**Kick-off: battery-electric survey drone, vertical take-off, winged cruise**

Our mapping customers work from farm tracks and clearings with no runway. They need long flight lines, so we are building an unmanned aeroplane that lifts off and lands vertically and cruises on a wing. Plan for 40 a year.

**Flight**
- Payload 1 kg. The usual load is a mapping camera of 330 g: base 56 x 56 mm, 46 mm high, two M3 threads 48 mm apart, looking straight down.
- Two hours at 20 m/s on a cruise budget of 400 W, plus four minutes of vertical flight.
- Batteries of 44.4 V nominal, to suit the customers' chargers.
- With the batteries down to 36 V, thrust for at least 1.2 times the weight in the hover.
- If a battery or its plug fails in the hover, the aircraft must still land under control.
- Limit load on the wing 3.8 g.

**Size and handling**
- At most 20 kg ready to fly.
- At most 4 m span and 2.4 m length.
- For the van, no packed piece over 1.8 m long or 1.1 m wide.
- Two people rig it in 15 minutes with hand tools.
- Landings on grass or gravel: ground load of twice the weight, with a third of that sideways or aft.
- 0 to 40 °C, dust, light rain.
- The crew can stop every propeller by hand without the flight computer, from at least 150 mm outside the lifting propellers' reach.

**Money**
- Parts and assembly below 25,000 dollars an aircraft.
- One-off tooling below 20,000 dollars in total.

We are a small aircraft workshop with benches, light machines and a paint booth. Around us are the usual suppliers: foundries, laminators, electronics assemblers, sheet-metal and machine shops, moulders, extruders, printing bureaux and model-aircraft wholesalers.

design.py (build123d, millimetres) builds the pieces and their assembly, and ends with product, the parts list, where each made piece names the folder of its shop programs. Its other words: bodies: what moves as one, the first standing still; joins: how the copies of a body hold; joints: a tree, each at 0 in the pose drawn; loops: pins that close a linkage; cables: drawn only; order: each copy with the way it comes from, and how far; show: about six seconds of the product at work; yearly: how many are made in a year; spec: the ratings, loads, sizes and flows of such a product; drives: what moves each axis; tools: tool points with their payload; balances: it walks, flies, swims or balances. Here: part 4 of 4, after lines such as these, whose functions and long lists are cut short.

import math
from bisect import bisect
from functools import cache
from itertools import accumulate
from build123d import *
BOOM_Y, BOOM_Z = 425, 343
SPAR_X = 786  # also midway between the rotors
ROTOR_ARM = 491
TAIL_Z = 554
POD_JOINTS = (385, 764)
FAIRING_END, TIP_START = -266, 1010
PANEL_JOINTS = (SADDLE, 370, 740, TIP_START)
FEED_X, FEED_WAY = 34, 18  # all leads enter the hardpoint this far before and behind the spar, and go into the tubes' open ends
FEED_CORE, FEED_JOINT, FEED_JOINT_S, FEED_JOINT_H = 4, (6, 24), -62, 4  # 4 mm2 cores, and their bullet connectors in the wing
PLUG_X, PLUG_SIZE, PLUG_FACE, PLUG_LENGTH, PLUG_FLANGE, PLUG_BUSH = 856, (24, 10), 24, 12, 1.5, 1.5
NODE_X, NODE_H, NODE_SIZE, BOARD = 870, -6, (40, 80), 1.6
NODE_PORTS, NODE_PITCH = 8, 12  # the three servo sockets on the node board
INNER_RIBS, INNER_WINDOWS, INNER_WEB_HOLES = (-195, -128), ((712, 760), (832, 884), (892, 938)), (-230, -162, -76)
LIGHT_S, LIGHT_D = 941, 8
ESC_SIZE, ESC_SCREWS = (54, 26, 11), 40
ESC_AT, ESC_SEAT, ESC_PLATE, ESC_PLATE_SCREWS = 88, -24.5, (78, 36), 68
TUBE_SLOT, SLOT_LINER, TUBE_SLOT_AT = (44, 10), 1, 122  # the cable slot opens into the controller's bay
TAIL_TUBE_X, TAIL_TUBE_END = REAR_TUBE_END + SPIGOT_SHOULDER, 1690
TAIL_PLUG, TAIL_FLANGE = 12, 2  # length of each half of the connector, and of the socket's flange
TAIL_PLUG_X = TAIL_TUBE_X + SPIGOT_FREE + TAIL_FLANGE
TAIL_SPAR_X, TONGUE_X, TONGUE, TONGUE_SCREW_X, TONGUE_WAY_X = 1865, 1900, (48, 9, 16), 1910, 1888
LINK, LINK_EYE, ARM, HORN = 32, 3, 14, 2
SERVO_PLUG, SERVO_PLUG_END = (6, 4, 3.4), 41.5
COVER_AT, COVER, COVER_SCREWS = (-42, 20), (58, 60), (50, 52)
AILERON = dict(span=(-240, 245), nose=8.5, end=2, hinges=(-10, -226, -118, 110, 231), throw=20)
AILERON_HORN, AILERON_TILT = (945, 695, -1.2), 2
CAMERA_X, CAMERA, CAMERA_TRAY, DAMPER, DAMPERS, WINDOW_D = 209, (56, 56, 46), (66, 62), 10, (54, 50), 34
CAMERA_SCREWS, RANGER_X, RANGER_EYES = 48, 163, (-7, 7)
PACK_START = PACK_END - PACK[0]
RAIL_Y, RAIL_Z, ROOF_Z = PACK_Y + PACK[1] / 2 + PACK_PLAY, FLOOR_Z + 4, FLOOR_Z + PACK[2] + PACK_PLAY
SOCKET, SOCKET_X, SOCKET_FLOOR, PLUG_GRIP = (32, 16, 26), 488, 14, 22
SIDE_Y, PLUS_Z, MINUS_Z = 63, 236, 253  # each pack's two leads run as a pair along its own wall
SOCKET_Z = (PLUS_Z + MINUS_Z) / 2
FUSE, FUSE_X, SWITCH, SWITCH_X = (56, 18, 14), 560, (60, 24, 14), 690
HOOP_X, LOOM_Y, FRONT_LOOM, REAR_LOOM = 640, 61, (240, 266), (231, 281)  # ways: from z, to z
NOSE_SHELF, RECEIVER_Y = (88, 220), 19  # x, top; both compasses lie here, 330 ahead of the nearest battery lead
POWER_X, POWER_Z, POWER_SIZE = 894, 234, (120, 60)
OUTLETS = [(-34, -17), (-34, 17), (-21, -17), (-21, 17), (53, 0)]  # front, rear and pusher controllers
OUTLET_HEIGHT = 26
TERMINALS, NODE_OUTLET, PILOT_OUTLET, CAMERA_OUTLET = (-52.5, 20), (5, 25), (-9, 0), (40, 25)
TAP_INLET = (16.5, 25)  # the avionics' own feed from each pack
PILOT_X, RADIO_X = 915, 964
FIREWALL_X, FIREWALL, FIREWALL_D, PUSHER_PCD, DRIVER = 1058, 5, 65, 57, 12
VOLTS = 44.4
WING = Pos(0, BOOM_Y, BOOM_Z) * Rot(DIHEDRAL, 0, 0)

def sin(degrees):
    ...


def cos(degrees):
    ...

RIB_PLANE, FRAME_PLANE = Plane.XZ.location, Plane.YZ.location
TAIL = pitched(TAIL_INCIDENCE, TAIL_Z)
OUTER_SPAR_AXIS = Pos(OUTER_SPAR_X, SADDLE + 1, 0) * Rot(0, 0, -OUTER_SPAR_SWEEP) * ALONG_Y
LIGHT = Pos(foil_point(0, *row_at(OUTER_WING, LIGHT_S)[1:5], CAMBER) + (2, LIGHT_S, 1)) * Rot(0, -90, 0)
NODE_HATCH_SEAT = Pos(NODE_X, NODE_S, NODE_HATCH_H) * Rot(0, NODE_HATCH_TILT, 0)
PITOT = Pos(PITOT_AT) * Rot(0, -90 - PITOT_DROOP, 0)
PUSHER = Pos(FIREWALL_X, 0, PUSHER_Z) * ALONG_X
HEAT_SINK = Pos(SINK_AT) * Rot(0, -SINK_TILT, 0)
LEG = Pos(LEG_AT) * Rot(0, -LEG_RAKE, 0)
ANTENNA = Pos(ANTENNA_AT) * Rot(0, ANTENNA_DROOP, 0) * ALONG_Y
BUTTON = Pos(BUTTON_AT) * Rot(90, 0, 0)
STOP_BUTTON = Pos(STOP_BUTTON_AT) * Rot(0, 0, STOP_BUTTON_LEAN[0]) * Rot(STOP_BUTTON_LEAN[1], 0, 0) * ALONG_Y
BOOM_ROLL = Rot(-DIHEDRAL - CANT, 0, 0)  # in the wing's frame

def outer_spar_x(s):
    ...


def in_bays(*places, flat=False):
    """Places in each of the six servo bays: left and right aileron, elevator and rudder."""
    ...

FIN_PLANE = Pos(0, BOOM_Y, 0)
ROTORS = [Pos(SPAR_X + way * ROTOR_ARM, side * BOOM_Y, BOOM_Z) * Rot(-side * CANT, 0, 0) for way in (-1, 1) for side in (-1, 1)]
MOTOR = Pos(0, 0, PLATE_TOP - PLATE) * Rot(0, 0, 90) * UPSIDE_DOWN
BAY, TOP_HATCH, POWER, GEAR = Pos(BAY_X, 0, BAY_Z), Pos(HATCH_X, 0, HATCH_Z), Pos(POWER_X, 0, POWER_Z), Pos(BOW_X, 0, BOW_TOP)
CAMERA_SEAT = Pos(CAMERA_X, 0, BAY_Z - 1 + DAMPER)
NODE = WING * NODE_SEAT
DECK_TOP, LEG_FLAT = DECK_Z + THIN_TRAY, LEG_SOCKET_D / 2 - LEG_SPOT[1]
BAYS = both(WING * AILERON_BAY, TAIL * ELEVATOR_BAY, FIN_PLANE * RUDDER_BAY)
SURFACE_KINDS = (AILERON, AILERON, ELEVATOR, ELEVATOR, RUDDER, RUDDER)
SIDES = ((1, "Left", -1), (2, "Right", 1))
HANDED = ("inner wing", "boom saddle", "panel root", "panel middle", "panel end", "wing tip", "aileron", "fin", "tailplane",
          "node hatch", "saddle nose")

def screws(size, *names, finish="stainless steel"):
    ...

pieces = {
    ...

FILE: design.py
    **screws("ISO7380 M3x6", "Plate screw", "Camera screw", "Payload screw"),
    **screws("ISO7380 M3x8", "Motor screw", "Tongue screw", "Deck screw", "Hatch screw"),
    **screws("ISO7380 M3x16", "Panel lock screw"),
    **screws("ISO7380 M4x16", "Gear bolt"),
    **screws("ISO4762 M6x12", "Socket screw"),
    **screws("ISO2338 5x10", "Boom dowel"),
    **screws("ISO10642 M3x8", "Tray screw"),
    **screws("ISO7045 M2x5", "Controller screw", "Servo screw"),
    **screws("TAPPING 2.2x6.5", "Cover screw", "Node hatch screw", "Node screw"),
    **screws("ISO7089 M8", "Hub washer"),
    **screws("ISO7040 M8", "Hub nut"),
    **screws("ISO10511 M3", "Leg nut"),
}


# ======================================================================== motion
def copies(piece, *numbers):
    return [f"{piece}-{k}" for k in numbers]


def share(piece, k, count):
    """The copies that belong to the k-th of several like places, count to each."""
    return copies(piece, *range((k - 1) * count + 1, k * count + 1))


def hinge_leaves(kind, k):
    """The fixed or the moving leaves of the k-th control surface."""
    ends = [0, *accumulate(len(surface["hinges"]) for surface in SURFACE_KINDS)]
    return copies(f"{kind} hinge leaf", *range(ends[k - 1] + 1, ends[k] + 1))


def point(frame, *local):
    return [round(v, 3) for v in (frame * Pos(*local)).position]


def way(frame, *local):
    return [round(v, 6) for v in (frame * Pos(*local)).position - frame.position]


def sided(vector, side):
    return [vector[0], side * vector[1], vector[2]]


ROTOR_NAMES = [f"{hand} {end} rotor" for end in ("front", "rear") for hand in ("left", "right")]
ROTOR_TURNS = (-1, 1, 1, -1)
PROPELLERS = ["Clockwise propeller-1", "Anticlockwise propeller-1", "Anticlockwise propeller-2", "Clockwise propeller-2"]
BOOM_TUBES = [*copies("Front boom tube", 1, 2), *copies("Rear boom tube", 1, 2)]
SURFACE_NAMES = [f"{hand} {kind}" for kind in ("aileron", "elevator", "rudder") for hand in ("left", "right")]
SURFACES = ["Left aileron-1", "Right aileron-1", *copies("Elevator", 1, 2), *copies("Rudder", 1, 2)]

bodies = {"airframe": [], "pusher": ["Pusher rotor-1", "Pusher propeller-1", "Hub washer-1", "Hub nut-1"]}
joints = [{"name": "pusher", "type": "hinge", "on": "airframe", "moves": "pusher", "at": point(PUSHER, 0, 0, 25), "axis": [1, 0, 0]}]
drives = [{"joint": "pusher", "by": ["Pusher stator-1", "Pusher rotor-1"], "rated": 0.6, "peak": 1.6, "speed": 7500 * 6}]
loops = []
for k, (name, rotor, blades) in enumerate(zip(ROTOR_NAMES, ROTORS, PROPELLERS), 1):
    bodies[name] = [f"Lift rotor-{k}", blades, f"Propeller clamp-{k}", *share("Propeller screw", k, 2)]
    joints.append({"name": name, "type": "hinge", "on": "airframe", "moves": name, "at": point(rotor * MOTOR, 0, 0, 14), "axis": way(rotor, 0, 0, 1)})
    drives.append({"joint": name, "by": [f"Lift stator-{k}", f"Lift rotor-{k}"], "rated": 1.1, "peak": 2.2, "speed": 8600 * 6})
for k, (name, bay, surface) in enumerate(zip(SURFACE_NAMES, BAYS, SURFACES), 1):
    throw, axis, servo = SURFACE_KINDS[k - 1]["throw"], way(bay, 0, 1, 0), f"{name} servo"
    bodies[servo] = [f"Servo output-{k}", f"Link screw-{2 * k - 1}"]
    bodies[f"{name} link"] = [f"Link-{k}"]
    bodies[name] = [surface, f"Horn-{k}", f"Link screw-{2 * k}", *hinge_leaves("Moving", k)]
    joints += [
        {"name": servo, "type": "hinge", "on": "airframe", "moves": servo, "at": point(bay, -LINK, 0, 0), "axis": axis, "range": [-throw, throw]},
        {"name": f"{name} link", "type": "hinge", "on": servo, "moves": f"{name} link", "at": point(bay, -LINK, 0, -ARM), "axis": axis},
        {"name": name, "type": "hinge", "on": "airframe", "moves": name, "at": point(bay, 0, 0, 0), "axis": axis}]
    loops.append({"between": [f"{name} link", name], "at": point(bay, 0, 0, -ARM), "axis": axis})
    drives.append({"joint": servo, "by": [f"Servo case-{k}", f"Servo output-{k}"], "rated": 0.35, "peak": 1.05, "speed": 400})


def rotors_at(turns):
    return {name: 360 * turns * hand for name, hand in zip(ROTOR_NAMES, ROTOR_TURNS)}


def controls_at(roll, pitch, yaw):
    return {f"{name} servo": angle for name, angle in zip(SURFACE_NAMES, (roll, -roll, pitch, pitch, yaw, -yaw))}


show = [{"move": rotors_at(3), "seconds": 1.3, "steady": True},
        {"move": {**rotors_at(5), "pusher": 720, **controls_at(0, -25, 0)}, "seconds": 1.1, "steady": True},
        {"move": {"pusher": 1620, **controls_at(20, 0, 25)}, "seconds": 1.1, "steady": True},
        {"move": {"pusher": 2700, **controls_at(-20, 25, -25)}, "seconds": 1.3, "steady": True},
        {"move": {**rotors_at(8), "pusher": 2880, **controls_at(0, 0, 0)}, "seconds": 1.3, "steady": True}]

# ======================================================================== joins
# The hinges are bonded into their coves with the surface in place, and the boom ribs with the hardpoint bolted on as their jig.
# Every screw in a metal thread has medium threadlocker, which is not listed as a join
bonds = {
    "Pod middle-1": ["Pod tail-1", "Pod nose-1", "Front frame-1", "Main frame-1", "Backing plate-1",
                     *copies("Main fuse", 1, 2), *copies("Main switch", 1, 2), *copies("Battery socket", 1, 2)],
    "Pod nose-1": ["Front frame-1", "Pitot probe-1", "Airspeed sensor-1", *copies("Satellite receiver", 1, 2)],
    "Pod tail-1": ["Main frame-1", "Firewall-1", "Nut plate-1", "Avionics gasket-1"],
    "Main frame-1": ["Spar block-1", *copies("Battery pad", 1, 2)],
    "Gear bow-1": copies("Rubber foot", 1, 2),
    "Rear leg-1": ["Leg core-1"],
    "Avionics tray-1": ["Autopilot-1", "Radio-1"],
    "Payload hatch-1": ["Camera window-1", "Rangefinder-1", *share("Damper", 1, 4)],
    "Camera tray-1": share("Damper", 1, 4),
    "Tail spar-1": ["Left tailplane-1", "Right tailplane-1"],
    "Tail joiner-1": ["Left tailplane-1", "Right tailplane-1"],
    "Left tailplane-1": ["Right tailplane-1"],
    **{surface: [f"Horn-{k}", *hinge_leaves("Moving", k)] for k, surface in enumerate(SURFACES, 1)},
}
heat_set = {
    "Pod nose-1": ["Hatch insert-1", *share("Payload insert", 1, 4)],
    "Pod middle-1": ["Hatch insert-2", *share("Tray insert", 1, 4)],
    "Pod tail-1": [*copies("Hatch insert", 3, 4), *share("Board insert", 1, 4), *share("Plate insert", 5, 2)],
}
for k, hand, _ in SIDES:
    inner, saddle, root, middle, end, tip, _, fin, tailplane, _, nose = (f"{hand} {name}-1" for name in HANDED)
    aileron_coves = [middle if AILERON_HORN[1] + y < PANEL_JOINTS[2] else end for y in AILERON["hinges"]]
    bonds |= {
        f"Centre spar-{k}": ["Spar block-1", "Pod tail-1", inner, f"Boom rib-{k}"],
        inner: ["Pod tail-1", "Pod middle-1", f"Boom rib-{k}", f"Node gasket-{k}"],
        saddle: [f"{name}-{k}" for name in ("Hardpoint", "Wing socket", "Boom tail")],
        nose: [saddle, f"Hardpoint-{k}", f"Boom nose-{k}"],
        f"Front boom tube-{k}": [nose, *(f"{name}-{k}" for name in ("Hardpoint", "Boom nose", "Slot liner"))],
        f"Rear boom tube-{k}": [saddle, *(f"{name}-{k}" for name in ("Hardpoint", "Boom tail", "Tail spigot")), f"Slot liner-{k + 2}"],
        root: [middle, *(f"{name}-{k}" for name in ("Root rib", "Wing joiner", "Root spar", "Plug bush"))],
        f"Wing plug-{k}": [f"Plug bush-{k}"],
        f"Root rib-{k}": [f"Wing joiner-{k}"],
        f"Outer spar-{k}": [f"Root spar-{k}", f"Tip spar-{k}"],
        end: [middle, tip, f"Position light-{k}"],
        fin: [f"Tail tube-{k}", f"Fin skid-{k}", *hinge_leaves("Fixed", k + 4)],
        f"Tail socket-{k}": [f"Tail spigot-{k}"],
        **{leaf: [cove] for leaf, cove in zip(hinge_leaves("Fixed", k), aileron_coves)},
        **{leaf: [tailplane] for leaf in hinge_leaves("Fixed", k + 2)},
    }
    heat_set |= {f"Boom nose-{k}": share("Plate insert", k, 2), f"Boom tail-{k}": share("Plate insert", k + 2, 2),
                 tailplane: [f"Tongue insert-{k}"], root: [f"Lock insert-{k}"]}
joins = [
    # Autopilot, radio, receivers, airspeed sensor, fuses and switches sit on foam tape
    *([other, one, "glue"] for one, others in bonds.items() for other in others),
    # The inserts are knurled, and melted in with a hot tip
    *([other, one, "press"] for one, others in heat_set.items() for other in others),
    # Only the socket is soldered; the cable's plug, drawn in one with it, pulls out
    *([plug, "Power board-1", "solder"] for plug in share("Power connector", 1, 5)),
    # The clips are soldered; the fuses pull out of them
    *([fuse, "Power board-1", "solder"] for fuse in share("Feed fuse", 1, 5)),
    # Sprung contacts hold these plugs, which pull out by hand
    *([f"{name} plug-{k}", f"{name} socket-{k}", "press"] for name in ("Battery", "Tail") for k in (1, 2)),
    *([f"Servo plug-{k}", f"Servo case-{k}", "press"] for k in range(1, len(SURFACES) + 1)),
    *([f"Boom dowel-{k}", f"Boom rib-{k}", "press"] for k in (1, 2)),
    *([mount, tube, "clamp"] for k, tube in enumerate(BOOM_TUBES, 1) for mount in share("Motor mount", k, 2)),
    *([f"Tail {outer}-{k}", f"Tail {inner}-{k}", "clamp"] for outer, inner in (("collar", "tube"), ("tube", "spigot")) for k in (1, 2)),
]

# ======================================================================== order of assembly
ABOVE, BELOW, AHEAD, ASTERN = [0, 0, 1], [0, 0, -1], [-1, 0, 0], [1, 0, 0]


def put(names, source=None, travel=30):
    step = {"put": [names] if isinstance(names, str) else names}
    if source and isinstance(source[0], list):
        return {**step, "path": source}
    return {**step, "from": source, "travel": travel} if source else step


def group(name, source, travel, *steps):
    return [{"group": name, "steps": list(steps)}, put(f"@{name}", source, travel)]


def surface_steps(k):
    bay = BAYS[k - 1]
    hinges = [put(list(leaves), way(bay, -1, 0, 0)) for leaves in zip(hinge_leaves("Fixed", k), hinge_leaves("Moving", k))]
    return group(SURFACE_NAMES[k - 1], way(bay, 1, 0, 0), 80, put(SURFACES[k - 1]), put(f"Horn-{k}", way(bay, 0, 0, -1)), *hinges)


def servo_steps(k):
    outside, beside = way(BAYS[k - 1], 0, 0, -1), way(in_bays(RIB_PLANE)[k - 1], 0, 0, 1)
    return [*group(f"servo {k}", outside, 40, put([f"Servo case-{k}", f"Servo output-{k}"]), put(f"Servo cover-{k}", outside),
                   put(share("Servo screw", k, 2), outside), put(f"Servo plug-{k}", way(in_bays(Pos(), flat=True)[k - 1], 0, 1, 0))),
            put(share("Cover screw", k, 4), outside), put(f"Link-{k}", outside), put(share("Link screw", k, 2), beside, 8)]


def controller_steps(k, plate, outside):
    return [*group(f"controller {k}", outside, 40, put(f"Motor controller-{k}"), put(plate, outside),
                   put(share("Controller screw", k, 2), outside)),
            put(share("Plate screw", k, 2), outside)]


def boom_half_steps(k, cover, outward, inward):
    """The tube passes the open clamps dry, and takes its glue as its last length enters the neck."""
    rotor = ROTORS[k - 1]
    over, under = way(rotor, 0, 0, 1), way(rotor, 0, 0, -1)
    drive = group(f"lift drive {k}", under, 80, put([f"Lift stator-{k}", f"Lift rotor-{k}", *share("Lift bearing", k, 2)]),
                  put(f"Motor plate-{k}", over), put(share("Motor screw", k, 4), over))
    through_bay = [way(rotor, 0, 0, -5), way(rotor, outward[0] * (TUBE_SLOT_AT - ESC_AT), 0, 0), way(rotor, 0, 0, -40)]
    return group(f"boom half {k}", outward, 300, put(cover), put(share("Plate insert", k, 2), under),
                 put(share("Motor mount", k, 2), under, 50), put(BOOM_TUBES[k - 1], inward, 450),
                 put(share("Pinch screw", k, 2), under, 50), put(f"Slot liner-{k}", through_bay),
                 *drive, put(share("Mount screw", k, 4), under, 50))


leg_down, sink_down, tail_down = way(LEG, 0, 0, -1), way(HEAT_SINK, 0, 0, -1), way(TAIL, 0, 0, -1)
order = [
    put("Pod tail-1"), put("Nut plate-1", [way(LEG, -48, 0, 0), [0, 0, 30], [-100, 0, 0], [0, 0, 100]]),
    put([*copies("Hatch insert", 3, 4), *share("Board insert", 1, 4)], ABOVE, 130),
    put(share("Plate insert", 5, 2), sink_down), put("Avionics gasket-1", ABOVE, 40),
    put("Firewall-1", ASTERN, 80),
    put("Arming button-1", [0, -1, 0], 120), put("Button nut-1", [[0, 40, 0], [-70, 0, 0]]),
    *(step for k, _, side in SIDES for step in (put(f"Antenna-{k}", [0, side, 0], 130), put(f"Antenna nut-{k}", [[0, -side * 40, 0], [0, 0, 90]]))),
    *group("main frame", AHEAD, 70, put("Main frame-1"), put("Spar block-1", ASTERN), put(copies("Battery pad", 1, 2), AHEAD)),
    *(put(f"Centre spar-{k}", sided(way(WING, 0, 1, 0), side), 200) for k, _, side in SIDES),
    put(share("Wing bolt", 1, 4), AHEAD, 60),
    *group("pod middle", AHEAD, 40, put("Pod middle-1"), put(["Hatch insert-2", *share("Tray insert", 1, 4)], ABOVE, 150),
           put("Backing plate-1", [[0, 0, 30], [-260, 0, 0]]),
           *(put(f"{name}-{k}", [[0, -side * 50, 0], [-360, 0, 0]]) for name in ("Main switch", "Main fuse") for k, _, side in SIDES),
           *(put(f"Battery socket-{k}", [[-29, 0, 0], [0, -side * 40, 0], [0, 0, 130]]) for k, _, side in SIDES),
           put("Battery tray-1", AHEAD, 380), put(share("Tray screw", 1, 4), ABOVE, 150), put("Front frame-1", AHEAD)),
    *group("pod nose", AHEAD, 40, put("Pod nose-1"), put("Hatch insert-1", ABOVE), put(share("Payload insert", 1, 4), BELOW),
           put("Pitot probe-1", way(PITOT, 0, 0, 1), 50), put("Stop button-1", way(STOP_BUTTON, 0, 0, 1)),
           put("Stop button nut-1", [way(STOP_BUTTON, 0, 0, -18), [0, 0, 8], [170, 0, 0], [0, 0, 90]]),
           put(["Airspeed sensor-1", *copies("Satellite receiver", 1, 2)], [[140, 0, 0], [0, 0, 90]])),
    put("Gear bow-1", BELOW), put(share("Gear bolt", 1, 4), BELOW), put(copies("Rubber foot", 1, 2), BELOW),
    put("Leg socket-1", leg_down), put("Socket screw-1", leg_down, 60),
    *group("rear leg", leg_down, 40, put("Rear leg-1"), put("Leg core-1", way(LEG, 0, 0, 1), 240)),
    put("Leg screw-1", [0, 1, 0], 40), put("Leg nut-1", [0, -1, 0], 15),
    *group("power board", ABOVE, 130, put("Power board-1"), put(share("Power connector", 1, 5), ABOVE), put(share("Feed fuse", 1, 5), ABOVE)),
    put(share("Standoff", 1, 4), ABOVE, 130),
    *controller_steps(5, "Heat sink-1", sink_down),
    put(["Pusher stator-1", "Pusher rotor-1", *copies("Pusher bearing", 1, 2)], ASTERN, 80), put(share("Firewall screw", 1, 4), ASTERN, 110),
]
tail_steps = [put("Left tailplane-1"), put(["Tail spar-1", "Tail joiner-1"], [0, 1, 0], 400), put("Right tailplane-1", [0, 1, 0], 400),
              put(copies("Tongue insert", 1, 2), tail_down)]
for k, hand, side in SIDES:
    inner, saddle, root, middle, end, tip, _, fin, _, hatch, nose = (f"{hand} {name}-1" for name in HANDED)
    outboard, inboard, under, over = (sided(way(WING, *v), side) for v in ((0, 1, 0), (0, -1, 0), (0, 0, -1), (0, 0, 1)))
    along_spar, off_hatch = (sided(way(WING * frame, 0, 0, 1), side) for frame in (OUTER_SPAR_AXIS, NODE_HATCH_SEAT))
    order += [
        put(inner, outboard, 290), put(copies("Feed connector", k, k + 2, k + 4, k + 6), outboard, 70),
        *group(f"boom rib {k}", outboard, 50, put(f"Boom rib-{k}"), put([f"Boom dowel-{k}", *copies("Grommet", k, k + 2)], outboard)),
        put(f"Node board-{k}", over, 50), put(share("Node screw", k, 2), over, 50), put(f"Node gasket-{k}", off_hatch),
        # The feeds are pushed from the controllers' open bays along the tubes and out of the hardpoint, one core at a time.
        *group(f"boom {k}", outboard, 60, put(saddle), put(f"Wing socket-{k}", inboard, 60), put(f"Hardpoint-{k}", inboard, 60),
               put(nose, AHEAD, 70), put(f"Incidence pin-{k}", outboard),
               *boom_half_steps(k, f"Boom nose-{k}", AHEAD, ASTERN), *boom_half_steps(k + 2, f"Boom tail-{k}", ASTERN, AHEAD),
               *(step for n in (k, k + 2) for step in controller_steps(n, f"Controller plate-{n}", way(ROTORS[n - 1], 0, 0, -1))),
               put(f"Tail spigot-{k}", ASTERN, 60), put(f"Tail socket-{k}", ASTERN)),
        put(copies("Boom bolt", k, k + 2), outboard, 90),
        put(hatch, off_hatch), put(share("Node hatch screw", k, 4), off_hatch),
        *group(f"panel {k}", outboard, 300, put(root), put(f"Lock insert-{k}", under), put(f"Plug bush-{k}", inboard),
               put(f"Wing plug-{k}", inboard), put(f"Root rib-{k}", inboard), put(f"Wing joiner-{k}", inboard, 220),
               put(f"Root spar-{k}", along_spar, 380), put(f"Outer spar-{k}", along_spar, 100), put(middle, along_spar, 470),
               put(f"Tip spar-{k}", along_spar, 90), put(end, along_spar, 330), put(tip, along_spar, 60), *surface_steps(k),
               put(f"Position light-{k}", AHEAD), *servo_steps(k)),
        put(f"Panel lock screw-{k}", under),
    ]
    tail_steps += [
        *group(f"fin {k}", [0, side, 0], 40, put(fin), put(f"Fin skid-{k}", BELOW), put(f"Tail tube-{k}", AHEAD, 100),
               put(f"Tail collar-{k}", AHEAD, 50), *surface_steps(k + 4), *servo_steps(k + 4)),
        *surface_steps(k + 2), *servo_steps(k + 2),
    ]
order += [
    put(copies("Tail plug", 1, 2), ASTERN),
    *group("tail", ASTERN, 110, *tail_steps, put(copies("Tongue screw", 1, 2), tail_down)),
    *(put(share("Tail lock screw", k, 2), [0, side, 0]) for k, _, side in SIDES),
    *(put(names, way(rotor, 0, 0, -1)) for k, (rotor, blades) in enumerate(zip(ROTORS, PROPELLERS), 1)
      for names in (blades, f"Propeller clamp-{k}", share("Propeller screw", k, 2))),
    put("Pusher propeller-1", ASTERN, 50), put("Hub washer-1", ASTERN), put("Hub nut-1", ASTERN),
    *group("payload", BELOW, 90, put("Payload hatch-1"), put(["Camera window-1", "Rangefinder-1", *share("Damper", 1, 4)], ABOVE),
           *group("camera", ABOVE, 40, put("Camera-1"), put("Camera tray-1", BELOW), put(copies("Camera screw", 1, 2), BELOW))),
    put(share("Payload screw", 1, 4), BELOW),
    # Every lead is plugged into the power board before the tray covers it.
    put("Avionics tray-1", ABOVE, 70), put(share("Deck screw", 1, 4), ABOVE, 70), put(["Autopilot-1", "Radio-1"], ABOVE, 70),
    *(put(f"Battery pack-{k}", [[-253, 0, 0], [0, 0, 150]]) for k in (1, 2)),
    put("Battery stop-1", ABOVE, 130),
    *(put(f"Battery plug-{k}", [[-14, 0, 0], [0, -side * 40, 0], [0, 0, 130]]) for k, _, side in SIDES),
    put(["Canopy-1", "Avionics hatch-1"], ABOVE, 100), put(share("Hatch screw", 1, 4), ABOVE, 50),
]


# ======================================================================== harness
def course(d, corners):
    """Place, heading and one side of a cable: straight between its corners, which it rounds at 3.2 diameters."""
    corners = [Vector(*corner) for corner in corners]
    runs = [(b - a).normalized() for a, b in zip(corners, corners[1:])]
    stops = [(corners[0], runs[0], Plane(corners[0], z_dir=runs[0]).x_dir)]
    for corner, before, after in zip(corners[1:], runs, runs[1:]):
        turn, beside = before.get_angle(after), stops[-1][2]
        lead = max(3.2 * d * math.tan(math.radians(turn) / 2), 1)
        stops += [(corner - before * lead, before, beside),
                  (corner + after * lead, after, beside.rotate(Axis((0, 0, 0), before.cross(after)), turn))]
    return stops + [(corners[-1], runs[-1], stops[-1][2])]


def core(d, finish, stops, off_centre=0.0, angle=0.0):
    places = [(p + (beside * cos(angle) + ahead.cross(beside) * sin(angle)) * off_centre, ahead) for p, ahead, beside in stops]
    return {"d": d, "finish": finish, "through": [["airframe", [round(v, 2) for v in p], [round(v, 4) for v in t]] for p, t in places]}


def cable(d, finish, *corners):
    return core(d, finish, course(d, corners))


def both_cables(d, finish, *corners):
    return [cable(d, finish, *(sided(corner, side) for corner in corners)) for side in (-1, 1)]


def both_leads(finishes, *corners):
    """Loose cores of 0.34 mm2 that run side by side, left and right."""
    courses = [course(1.6, [sided(corner, side) for corner in corners]) for side in (-1, 1)]
    return [core(1.3, finish, stops, 0.8, 360 * k / len(finishes)) for stops in courses for k, finish in enumerate(finishes)]


def points(frame, *corners):
    return [point(frame, *corner) for corner in corners]


POWER_LEAD, RED_LEAD, SIGNAL_LEAD = "black rubber", "red plastic", "grey plastic"
SERVO_LEAD, LAMP_LEAD = ("brown plastic", RED_LEAD, "orange plastic"), (RED_LEAD, "black plastic")
BOOM_AXIS, RIGHT_AILERON, RIGHT_ELEVATOR, RIGHT_RUDDER = Pos(0, BOOM_Y, BOOM_Z), BAYS[1], BAYS[3], BAYS[5]
BOARD_TOP, PILOT_FRONT, PILOT_Z = POWER_Z + BOARD, PILOT_X - 22, DECK_TOP + 7
PLUG_TOP = BOARD_TOP + OUTLET_HEIGHT
POLES = ((1, RED_LEAD), (-1, POWER_LEAD))
CONTACT = 3.6  # an XT60's contacts, from its middle


def lift_cables(aft, outlet, pilot_x, root_x, *to_wing):
    """A controller's two feed cores and its signal lead, through wing, hardpoint and boom tube, and its three phase leads."""
    def boom(d, y, z):
        return point(WING * BOOM_ROLL, SPAR_X + aft * (ROTOR_ARM - d), y, z)

    def in_wing(aside, h):
        in_pod = [(x + aside, y + aside, z + h) for x, y, z in to_wing]
        return in_pod + points(WING, (root_x + aside, FAIRING_END - 14, h), (root_x + aside, INNER_RIBS[1] + 8, h))

    x, way_x, half = POWER_X + outlet[0], SPAR_X + aft * (FEED_X - 2.5), FEED_CORE / 2 + 0.1
    near, far = (FEED_JOINT_S + side * FEED_JOINT[1] / 4 for side in (-1, 1))
    leads = []
    for up, finish in POLES:
        y, joint_x, joint_h = outlet[1] - up * CONTACT, SPAR_X + aft * FEED_X, up * FEED_JOINT_H
        leads += both_cables(FEED_CORE, finish, (x, y, PLUG_TOP), (x, y, PLUG_TOP + 21 + up * half), *in_wing(0, up * half),
                             *points(WING, (joint_x, near - 8, joint_h), (joint_x, near, joint_h)))
        leads += both_cables(FEED_CORE, finish,
                             *points(WING, (joint_x, far, joint_h), (joint_x, far + 4, joint_h), (way_x, -32, up * half), (way_x, 0, up * half)),
                             boom(200, up * half, -3.5), boom(141, up * half, -3.5), boom(121, up * half, -16.3),
                             boom(ESC_AT + ESC_SIZE[0] / 2, up * half, -16.3))
    leads += both_cables(2.5, SIGNAL_LEAD, (pilot_x, 20, PILOT_Z), (pilot_x, 36, PILOT_Z), *in_wing(aft * 3.5, 0),
                         *points(WING, (way_x + aft * 7, near - 8, 0), (way_x + aft * 7, far + 4, 0), (way_x + aft * 3, -32, 0), (way_x + aft * 3, -3, 0)),
                         boom(200, 0, 0), boom(126, 0, 0), boom(111, 0, ESC_SEAT + ESC_SIZE[2]))
    for y in (-4, 0, 4):
        leads += both_cables(3.5, POWER_LEAD, boom(ESC_AT - ESC_SIZE[0] / 2, y, -17.3), boom(21.7, y, -18.7))
    return leads


def to_hardpoint(port, aside, h):
    """From a socket of the node board into the rear grommet."""
    x = SPAR_X + FEED_X + aside
    return [*points(NODE, (port, NODE_PORTS, 3.7), (port, NODE_PORTS + 20 + port / 3, 3.7)), *points(WING, (x, -34, h), (x, -15, h))]


def tail_cables(port, lane, *in_fin):
    """A servo's leads: from the node board through boom tube and spigot to the tail connector, and on from it in a coil with 120 of slack."""
    start = TAIL_PLUG_X + TAIL_PLUG
    coil = [(start + 10 + 4 * k, 6.5 * lane * cos(60 * k), 6.5 * lane * sin(60 * k)) for k in range(37)]
    in_tail = both_leads(SERVO_LEAD, *points(BOOM_AXIS, (start, 4 * lane, 0), *coil, (TAIL_TUBE_END - 15, 2 * lane, 0)), *in_fin)
    return in_tail + both_leads(
        SERVO_LEAD, *to_hardpoint(port, 3.6, 1.7 * lane), point(WING, SPAR_X + FEED_X + 3.6, -5.5, 1.7 * lane),
        *points(WING * BOOM_ROLL, (930, -5, 1.7 * lane), (1020, 1.7 * lane, 5.5), (1330, 1.7 * lane, 5.5)),
        *points(BOOM_AXIS, (1358, 4 * lane, 0), (TAIL_PLUG_X - TAIL_PLUG, 4 * lane, 0)))


def lamp_cable(aside, finish):
    """One core from the wing plug, behind the spar and then over it, to the position light."""
    spar, s = outer_spar_x(LIGHT_S), LIGHT_S + aside
    along = [(PLUG_X - 4, PLUG_FACE + PLUG_LENGTH, 0), (PLUG_X - 4, 60, 0), (880, 105, 0), (884, 628, 1), (872, 641, 1), (873, 712, 1),
             (892, 730, 0), (898, 880, 0), (898, s, 0)]
    return both_cables(1.3, finish, *points(WING, *((x + aside, y, h) for x, y, h in along), (spar + 7, s, 7.5), (spar - 7, s, 7.5)),
                       *points(WING * LIGHT, (0, aside, -24), (0, aside, -12)))

def beside_packs(z):
    """On along the right wall, through the main frame."""
    return [(SWITCH_X + 40, SIDE_Y, z), (POD_JOINTS[1] - 12, LOOM_Y - 0.3, z), (POD_JOINTS[1] + 26, LOOM_Y - 0.3, z)]


def from_nose(z):
    """Along the right side, through the front frame and over the battery socket."""
    return [(250, 50, z - 28), (POD_JOINTS[0] - 20, LOOM_Y, z - 14), (POD_JOINTS[0] + 8, LOOM_Y, z - 14), (425, SIDE_Y, z)]


def battery_cables(side):
    """One pack's leads: to its plug, and from its socket by fuse and switch to the power board; its tap, its data and its stop lines."""
    def lead(d, finish, *corners, end=()):
        return cable(d, finish, *(sided(corner, side) for corner in corners), *end)

    def terminal(pole, z):
        y = -pole * TERMINALS[1]
        return [(815, 2 * y, z) if y * side > 0 else (800, y, z), (POWER_X + TERMINALS[0], y, BOARD_TOP + 4)]

    plug_x, exit_z = SOCKET_X - SOCKET[2] - PLUG_GRIP, RAIL_Z + 7
    (fuse_in, fuse_out), (switch_in, switch_out) = ((x - size[0] / 2, x + size[0] / 2) for x, size in ((FUSE_X, FUSE), (SWITCH_X, SWITCH)))
    button = [sided(corner, side) for corner in (*points(STOP_BUTTON, (1.5 * side, 0, -19), (1.5 * side, 0, -23)), (60, 1.5 * side, 224))]
    return [
        *(lead(d, finish, (PACK_START, y, exit_z), (plug_x - 23, y, exit_z), (plug_x - 23, SIDE_Y, z), (plug_x, SIDE_Y, z))
          for d, finish, y, z in ((6.5, RED_LEAD, 21, PLUS_Z), (2.5, SIGNAL_LEAD, 15, SOCKET_Z), (6.5, POWER_LEAD, 9, MINUS_Z))),
        lead(6.5, RED_LEAD, (SOCKET_X, SIDE_Y, PLUS_Z), (fuse_in, SIDE_Y, PLUS_Z)),
        lead(6.5, RED_LEAD, (fuse_out, SIDE_Y, PLUS_Z), (switch_in, SIDE_Y, PLUS_Z)),
        lead(6.5, RED_LEAD, (switch_out, SIDE_Y, PLUS_Z), *beside_packs(PLUS_Z), end=terminal(1, 242)),
        lead(6.5, POWER_LEAD, (SOCKET_X, SIDE_Y, MINUS_Z), *beside_packs(MINUS_Z), end=terminal(-1, 251)),
        lead(2, RED_LEAD, (fuse_out, 58, 242), (598, 58, 242), (618, 58, 258), (632, SIDE_Y, 258), *beside_packs(258), (815, 55, 264), (865, 40, 252),
             *points(POWER * Pos(TAP_INLET), (0, 0, 18), (0, 0, BOARD + 4))),
        lead(2.5, SIGNAL_LEAD, (SOCKET_X, SIDE_Y, SOCKET_Z), (500, SIDE_Y, SOCKET_Z), (512, 69, SOCKET_Z), (535, 69, 261), (560, SIDE_Y, 261),
             *beside_packs(261), (815, 30, 263), end=to_autopilot(1.5 + 4.5 * side)),
        lead(2.5, RED_LEAD, *button, (125, 1.5, 224), (150, 36, 226), *from_nose(265), (HOOP_X + 10, SIDE_Y, 265), (670, 68, 265),
             (SWITCH_X, 68, 265), (SWITCH_X, 68, PLUS_Z + SWITCH[1] / 2)),
        lead(2.5, RED_LEAD, (switch_out, SIDE_Y, SOCKET_Z), *beside_packs(SOCKET_Z), (900, 44, 270), (RADIO_X - 8, 36, PILOT_Z), (RADIO_X - 8, 21, PILOT_Z))]


def to_autopilot(y):
    return [(838, y, 276), (872, y, PILOT_Z), (PILOT_FRONT, y, PILOT_Z)]


# Rails
#   44.4 V motor rail, 64 A in the hover, 9 A in cruise, 200 A for seconds with all five motors at their peak: two packs in parallel.
#     Each carries half through its own AS150U (140 A peak), 100 A fuse, 120 A switch and pair of 10 mm2 leads to the power board's
#     250 A terminals and its shunt. Either pack alone holds the hover.
#   44.4 V avionics rail, 2 A: a 5 A tap from each pack, ahead of its fuse and switch, joined by diodes on the power board.
#     It outlives a stop, a lost pack or a short on the motor rail, and feeds the three rails below through a fuse each.
#   5 V, 2 x 3 A: two converters on the power board, to the autopilot's two inputs; with radio, receivers and sensors it takes 1.85 A.
#   12 V, 0.5 A: regulator on the power board, to the camera.
#   8 V, 3 A on each side: the node board's converter, to three servos (1 A each at stall) and the position light.
# Loads
#   Lift motors (42 A peak), pusher (32 A): each has a 50 A fuse on the power board, a 60 A controller, three 2.5 mm2 phase leads,
#     two loose 4 mm2 cores from an XT60,
#     and a screened pulse lead of its own from the autopilot. The controllers find the rotor by back EMF and brake it electrically.
#     The lift feeds part at bullet connectors beside the boom; these and the signal plugs pass the grommets.
#   Servos, with their own encoders: three cores each from the node board; they pass the wing or the tail connector.
#   Node boards: supply and a CAN bus each, terminated at node and autopilot, in four cores by way of the power board.
#   Airspeed sensor and receivers: third CAN bus. Rangefinder, radio: serial ports. Camera trigger: through the power board.
#   Packs: cell voltages and temperature by SMBus, through the plugs' signal pins to the autopilot.
#   Stop button, and the radio's stop contacts beside it: wired straight to both main switches, which cut the motor rail without
#     the autopilot. The button stays latched while packs and canopy are fitted. Arming button: the autopilot's safety input.
# Lugs and their screws, bullet plugs at the controllers, signal plugs, cable ties and service loops are not drawn
cables = [
    *battery_cables(-1), *battery_cables(1),
    *lift_cables(-1, OUTLETS[1], PILOT_X - 16, 735, (800, 72, 288), (735, 116, 304)),
    *lift_cables(1, OUTLETS[3], PILOT_X - 11, 843, (843, 105, 303)),
    *(cable(FEED_CORE, finish, *points(POWER * Pos(OUTLETS[4]) * Pos(0, pole * CONTACT), (0, 0, BOARD + OUTLET_HEIGHT), (0, 0, 44), (46, 0, 44), (46, 0, 5.5)))
      for pole, finish in POLES),
    cable(2.5, SIGNAL_LEAD, (PILOT_X + 16, 20, PILOT_Z), (PILOT_X + 16, 40, PILOT_Z), (965, 36, 275), (975, 9, 262), point(HEAT_SINK, -8, 9, ESC_SIZE[2])),
    *(cable(3.5, POWER_LEAD, *points(HEAT_SINK, (ESC_SIZE[0] / 2, y, 6), (37, y, 6)), (1040, y, 272), (FIREWALL_X, y, 272)) for y in (-4, 0, 4)),
    *both_cables(4, POWER_LEAD, *points(POWER * Pos(NODE_OUTLET), (0, 0, BOARD + 4), (0, 0, 42)), (884, 62, 298),
                 *points(WING, (NODE_X, FAIRING_END - 14, 0), (NODE_X, -145, -1)), point(NODE, 0, -NODE_SIZE[1] / 2, 4.2)),
    *both_leads(SERVO_LEAD, *to_hardpoint(-NODE_PITCH, 0.8, 4.2),
                 *points(WING, (SPAR_X + FEED_X, -6, 6.5), (SPAR_X + FEED_X, 3, 6.5), (SPAR_X + FEED_X, 14.2, 0), (PLUG_X - PLUG_SIZE[0] / 2, 14.8, 0))),
    *both_leads(SERVO_LEAD, *points(WING, (PLUG_X + 4, PLUG_FACE + PLUG_LENGTH, 0), (PLUG_X + 4, 60, 0), (890, 105, 0), (898, 380, 0)),
                 *points(RIGHT_AILERON, (COVER_AT[0], -85, 1), (COVER_AT[0], -SERVO_PLUG_END, 0))),
    *(lead for aside, finish in zip((-0.7, 0.7), LAMP_LEAD) for lead in lamp_cable(aside, finish)),
    *tail_cables(0, 1, point(BOOM_AXIS, 1722, 0, 0), *points(RIGHT_RUDDER, (COVER_AT[0], 70, 0), (COVER_AT[0], SERVO_PLUG_END, 0))),
    *tail_cables(NODE_PITCH, -1, point(BOOM_AXIS, 1708, 0, 0), *points(RIGHT_RUDDER, (-76, 70, 0), (-75, -15, 0)),
                 *points(FIN_PLANE, (1835, 0, 497), (1862, -1, 526)),
                 *points(FIN_PLANE * TAIL, (1882, -20, 550), (TONGUE_WAY_X, -39, TAIL_Z), (TONGUE_WAY_X, -145, TAIL_Z)),
                 *points(RIGHT_ELEVATOR, (COVER_AT[0], 65, 0), (COVER_AT[0], SERVO_PLUG_END, 0))),
    cable(4, SIGNAL_LEAD, *points(POWER * Pos(PILOT_OUTLET), (0, 0, BOARD + 4), (0, 0, 22)), (868, -9, 278), (868, -9, PILOT_Z), (PILOT_FRONT, -9, PILOT_Z)),
    cable(2.5, SIGNAL_LEAD, *points(BUTTON, (0, 0, -19), (0, 0, -47)), *to_autopilot(-5.7)),
    cable(3, SIGNAL_LEAD, (NOSE_SHELF[0] + 15, 28, 228), (120, 28, 228), (160, 42, 240), *from_nose(275), *beside_packs(275), (815, 18, 274), *to_autopilot(0)),
    cable(2.5, SIGNAL_LEAD, (NOSE_SHELF[0] + 15, 12, 229), (116, 12, 229), (116, -12, 229), (NOSE_SHELF[0] + 15, -12, 229)),
    cable(2.5, SIGNAL_LEAD, (NOSE_SHELF[0] + 13, -5, 210), (120, -5, 210), (120, -24, 228), (NOSE_SHELF[0] + 15, -24, 228)),
    cable(3, SIGNAL_LEAD, (RANGER_X, 15, 210), (RANGER_X, 42, 214), *from_nose(271.5), *beside_packs(271.5), (815, 24, 269), *to_autopilot(3)),
    cable(3, POWER_LEAD, (CAMERA_X, CAMERA[1] / 2, 228), (CAMERA_X, 47, 228), *from_nose(268), *beside_packs(268), (860, 44, 258),
          *points(POWER * Pos(CAMERA_OUTLET), (0, 0, 24), (0, 0, BOARD + 4))),
    cable(3, SIGNAL_LEAD, (PILOT_X + 22, 0, PILOT_Z), (RADIO_X - 15, 0, PILOT_Z)),
    *both_cables(2, POWER_LEAD, *points(ANTENNA, (0, 0, -10), (0, 0, -22)), (RADIO_X, 36, PILOT_Z), (RADIO_X, 21, PILOT_Z)),
    *(cable(3, "clear", *points(PITOT, (0, y, -28), (0, y, -36)), (62, 3 * y, 211), (NOSE_SHELF[0] - 13, 3 * y, 211)) for y in (-1.5, 1.5)),  # hoses
]

product = {
    "name": "Twin-boom VTOL survey drone",
    "yearly": 40,
    "pieces": pieces,
    "bodies": bodies,
    "joins": joins,
    "joints": joints,
    "loops": loops,
    "drives": drives,
    "tools": [{"on": "Camera tray-1", "at": point(CAMERA_SEAT, 0, 0, 0), "payload_kg": 1}],
    "balances": True,
    "cables": cables,
    "order": order,
    "show": show,
    "spec": {"size": [2100, 3600, None], "grams": 16000, "volts": VOLTS, "watts": 400, "run_hours": 2,
             "loads": [*({"on": f"Motor plate-{k}", "newtons": 80, "way": way(ROTORS[k - 1], 0, 0, 1)} for k in (1, 3)),  # full thrust
                       {"on": "Firewall-1", "newtons": 50, "way": AHEAD}]},
}
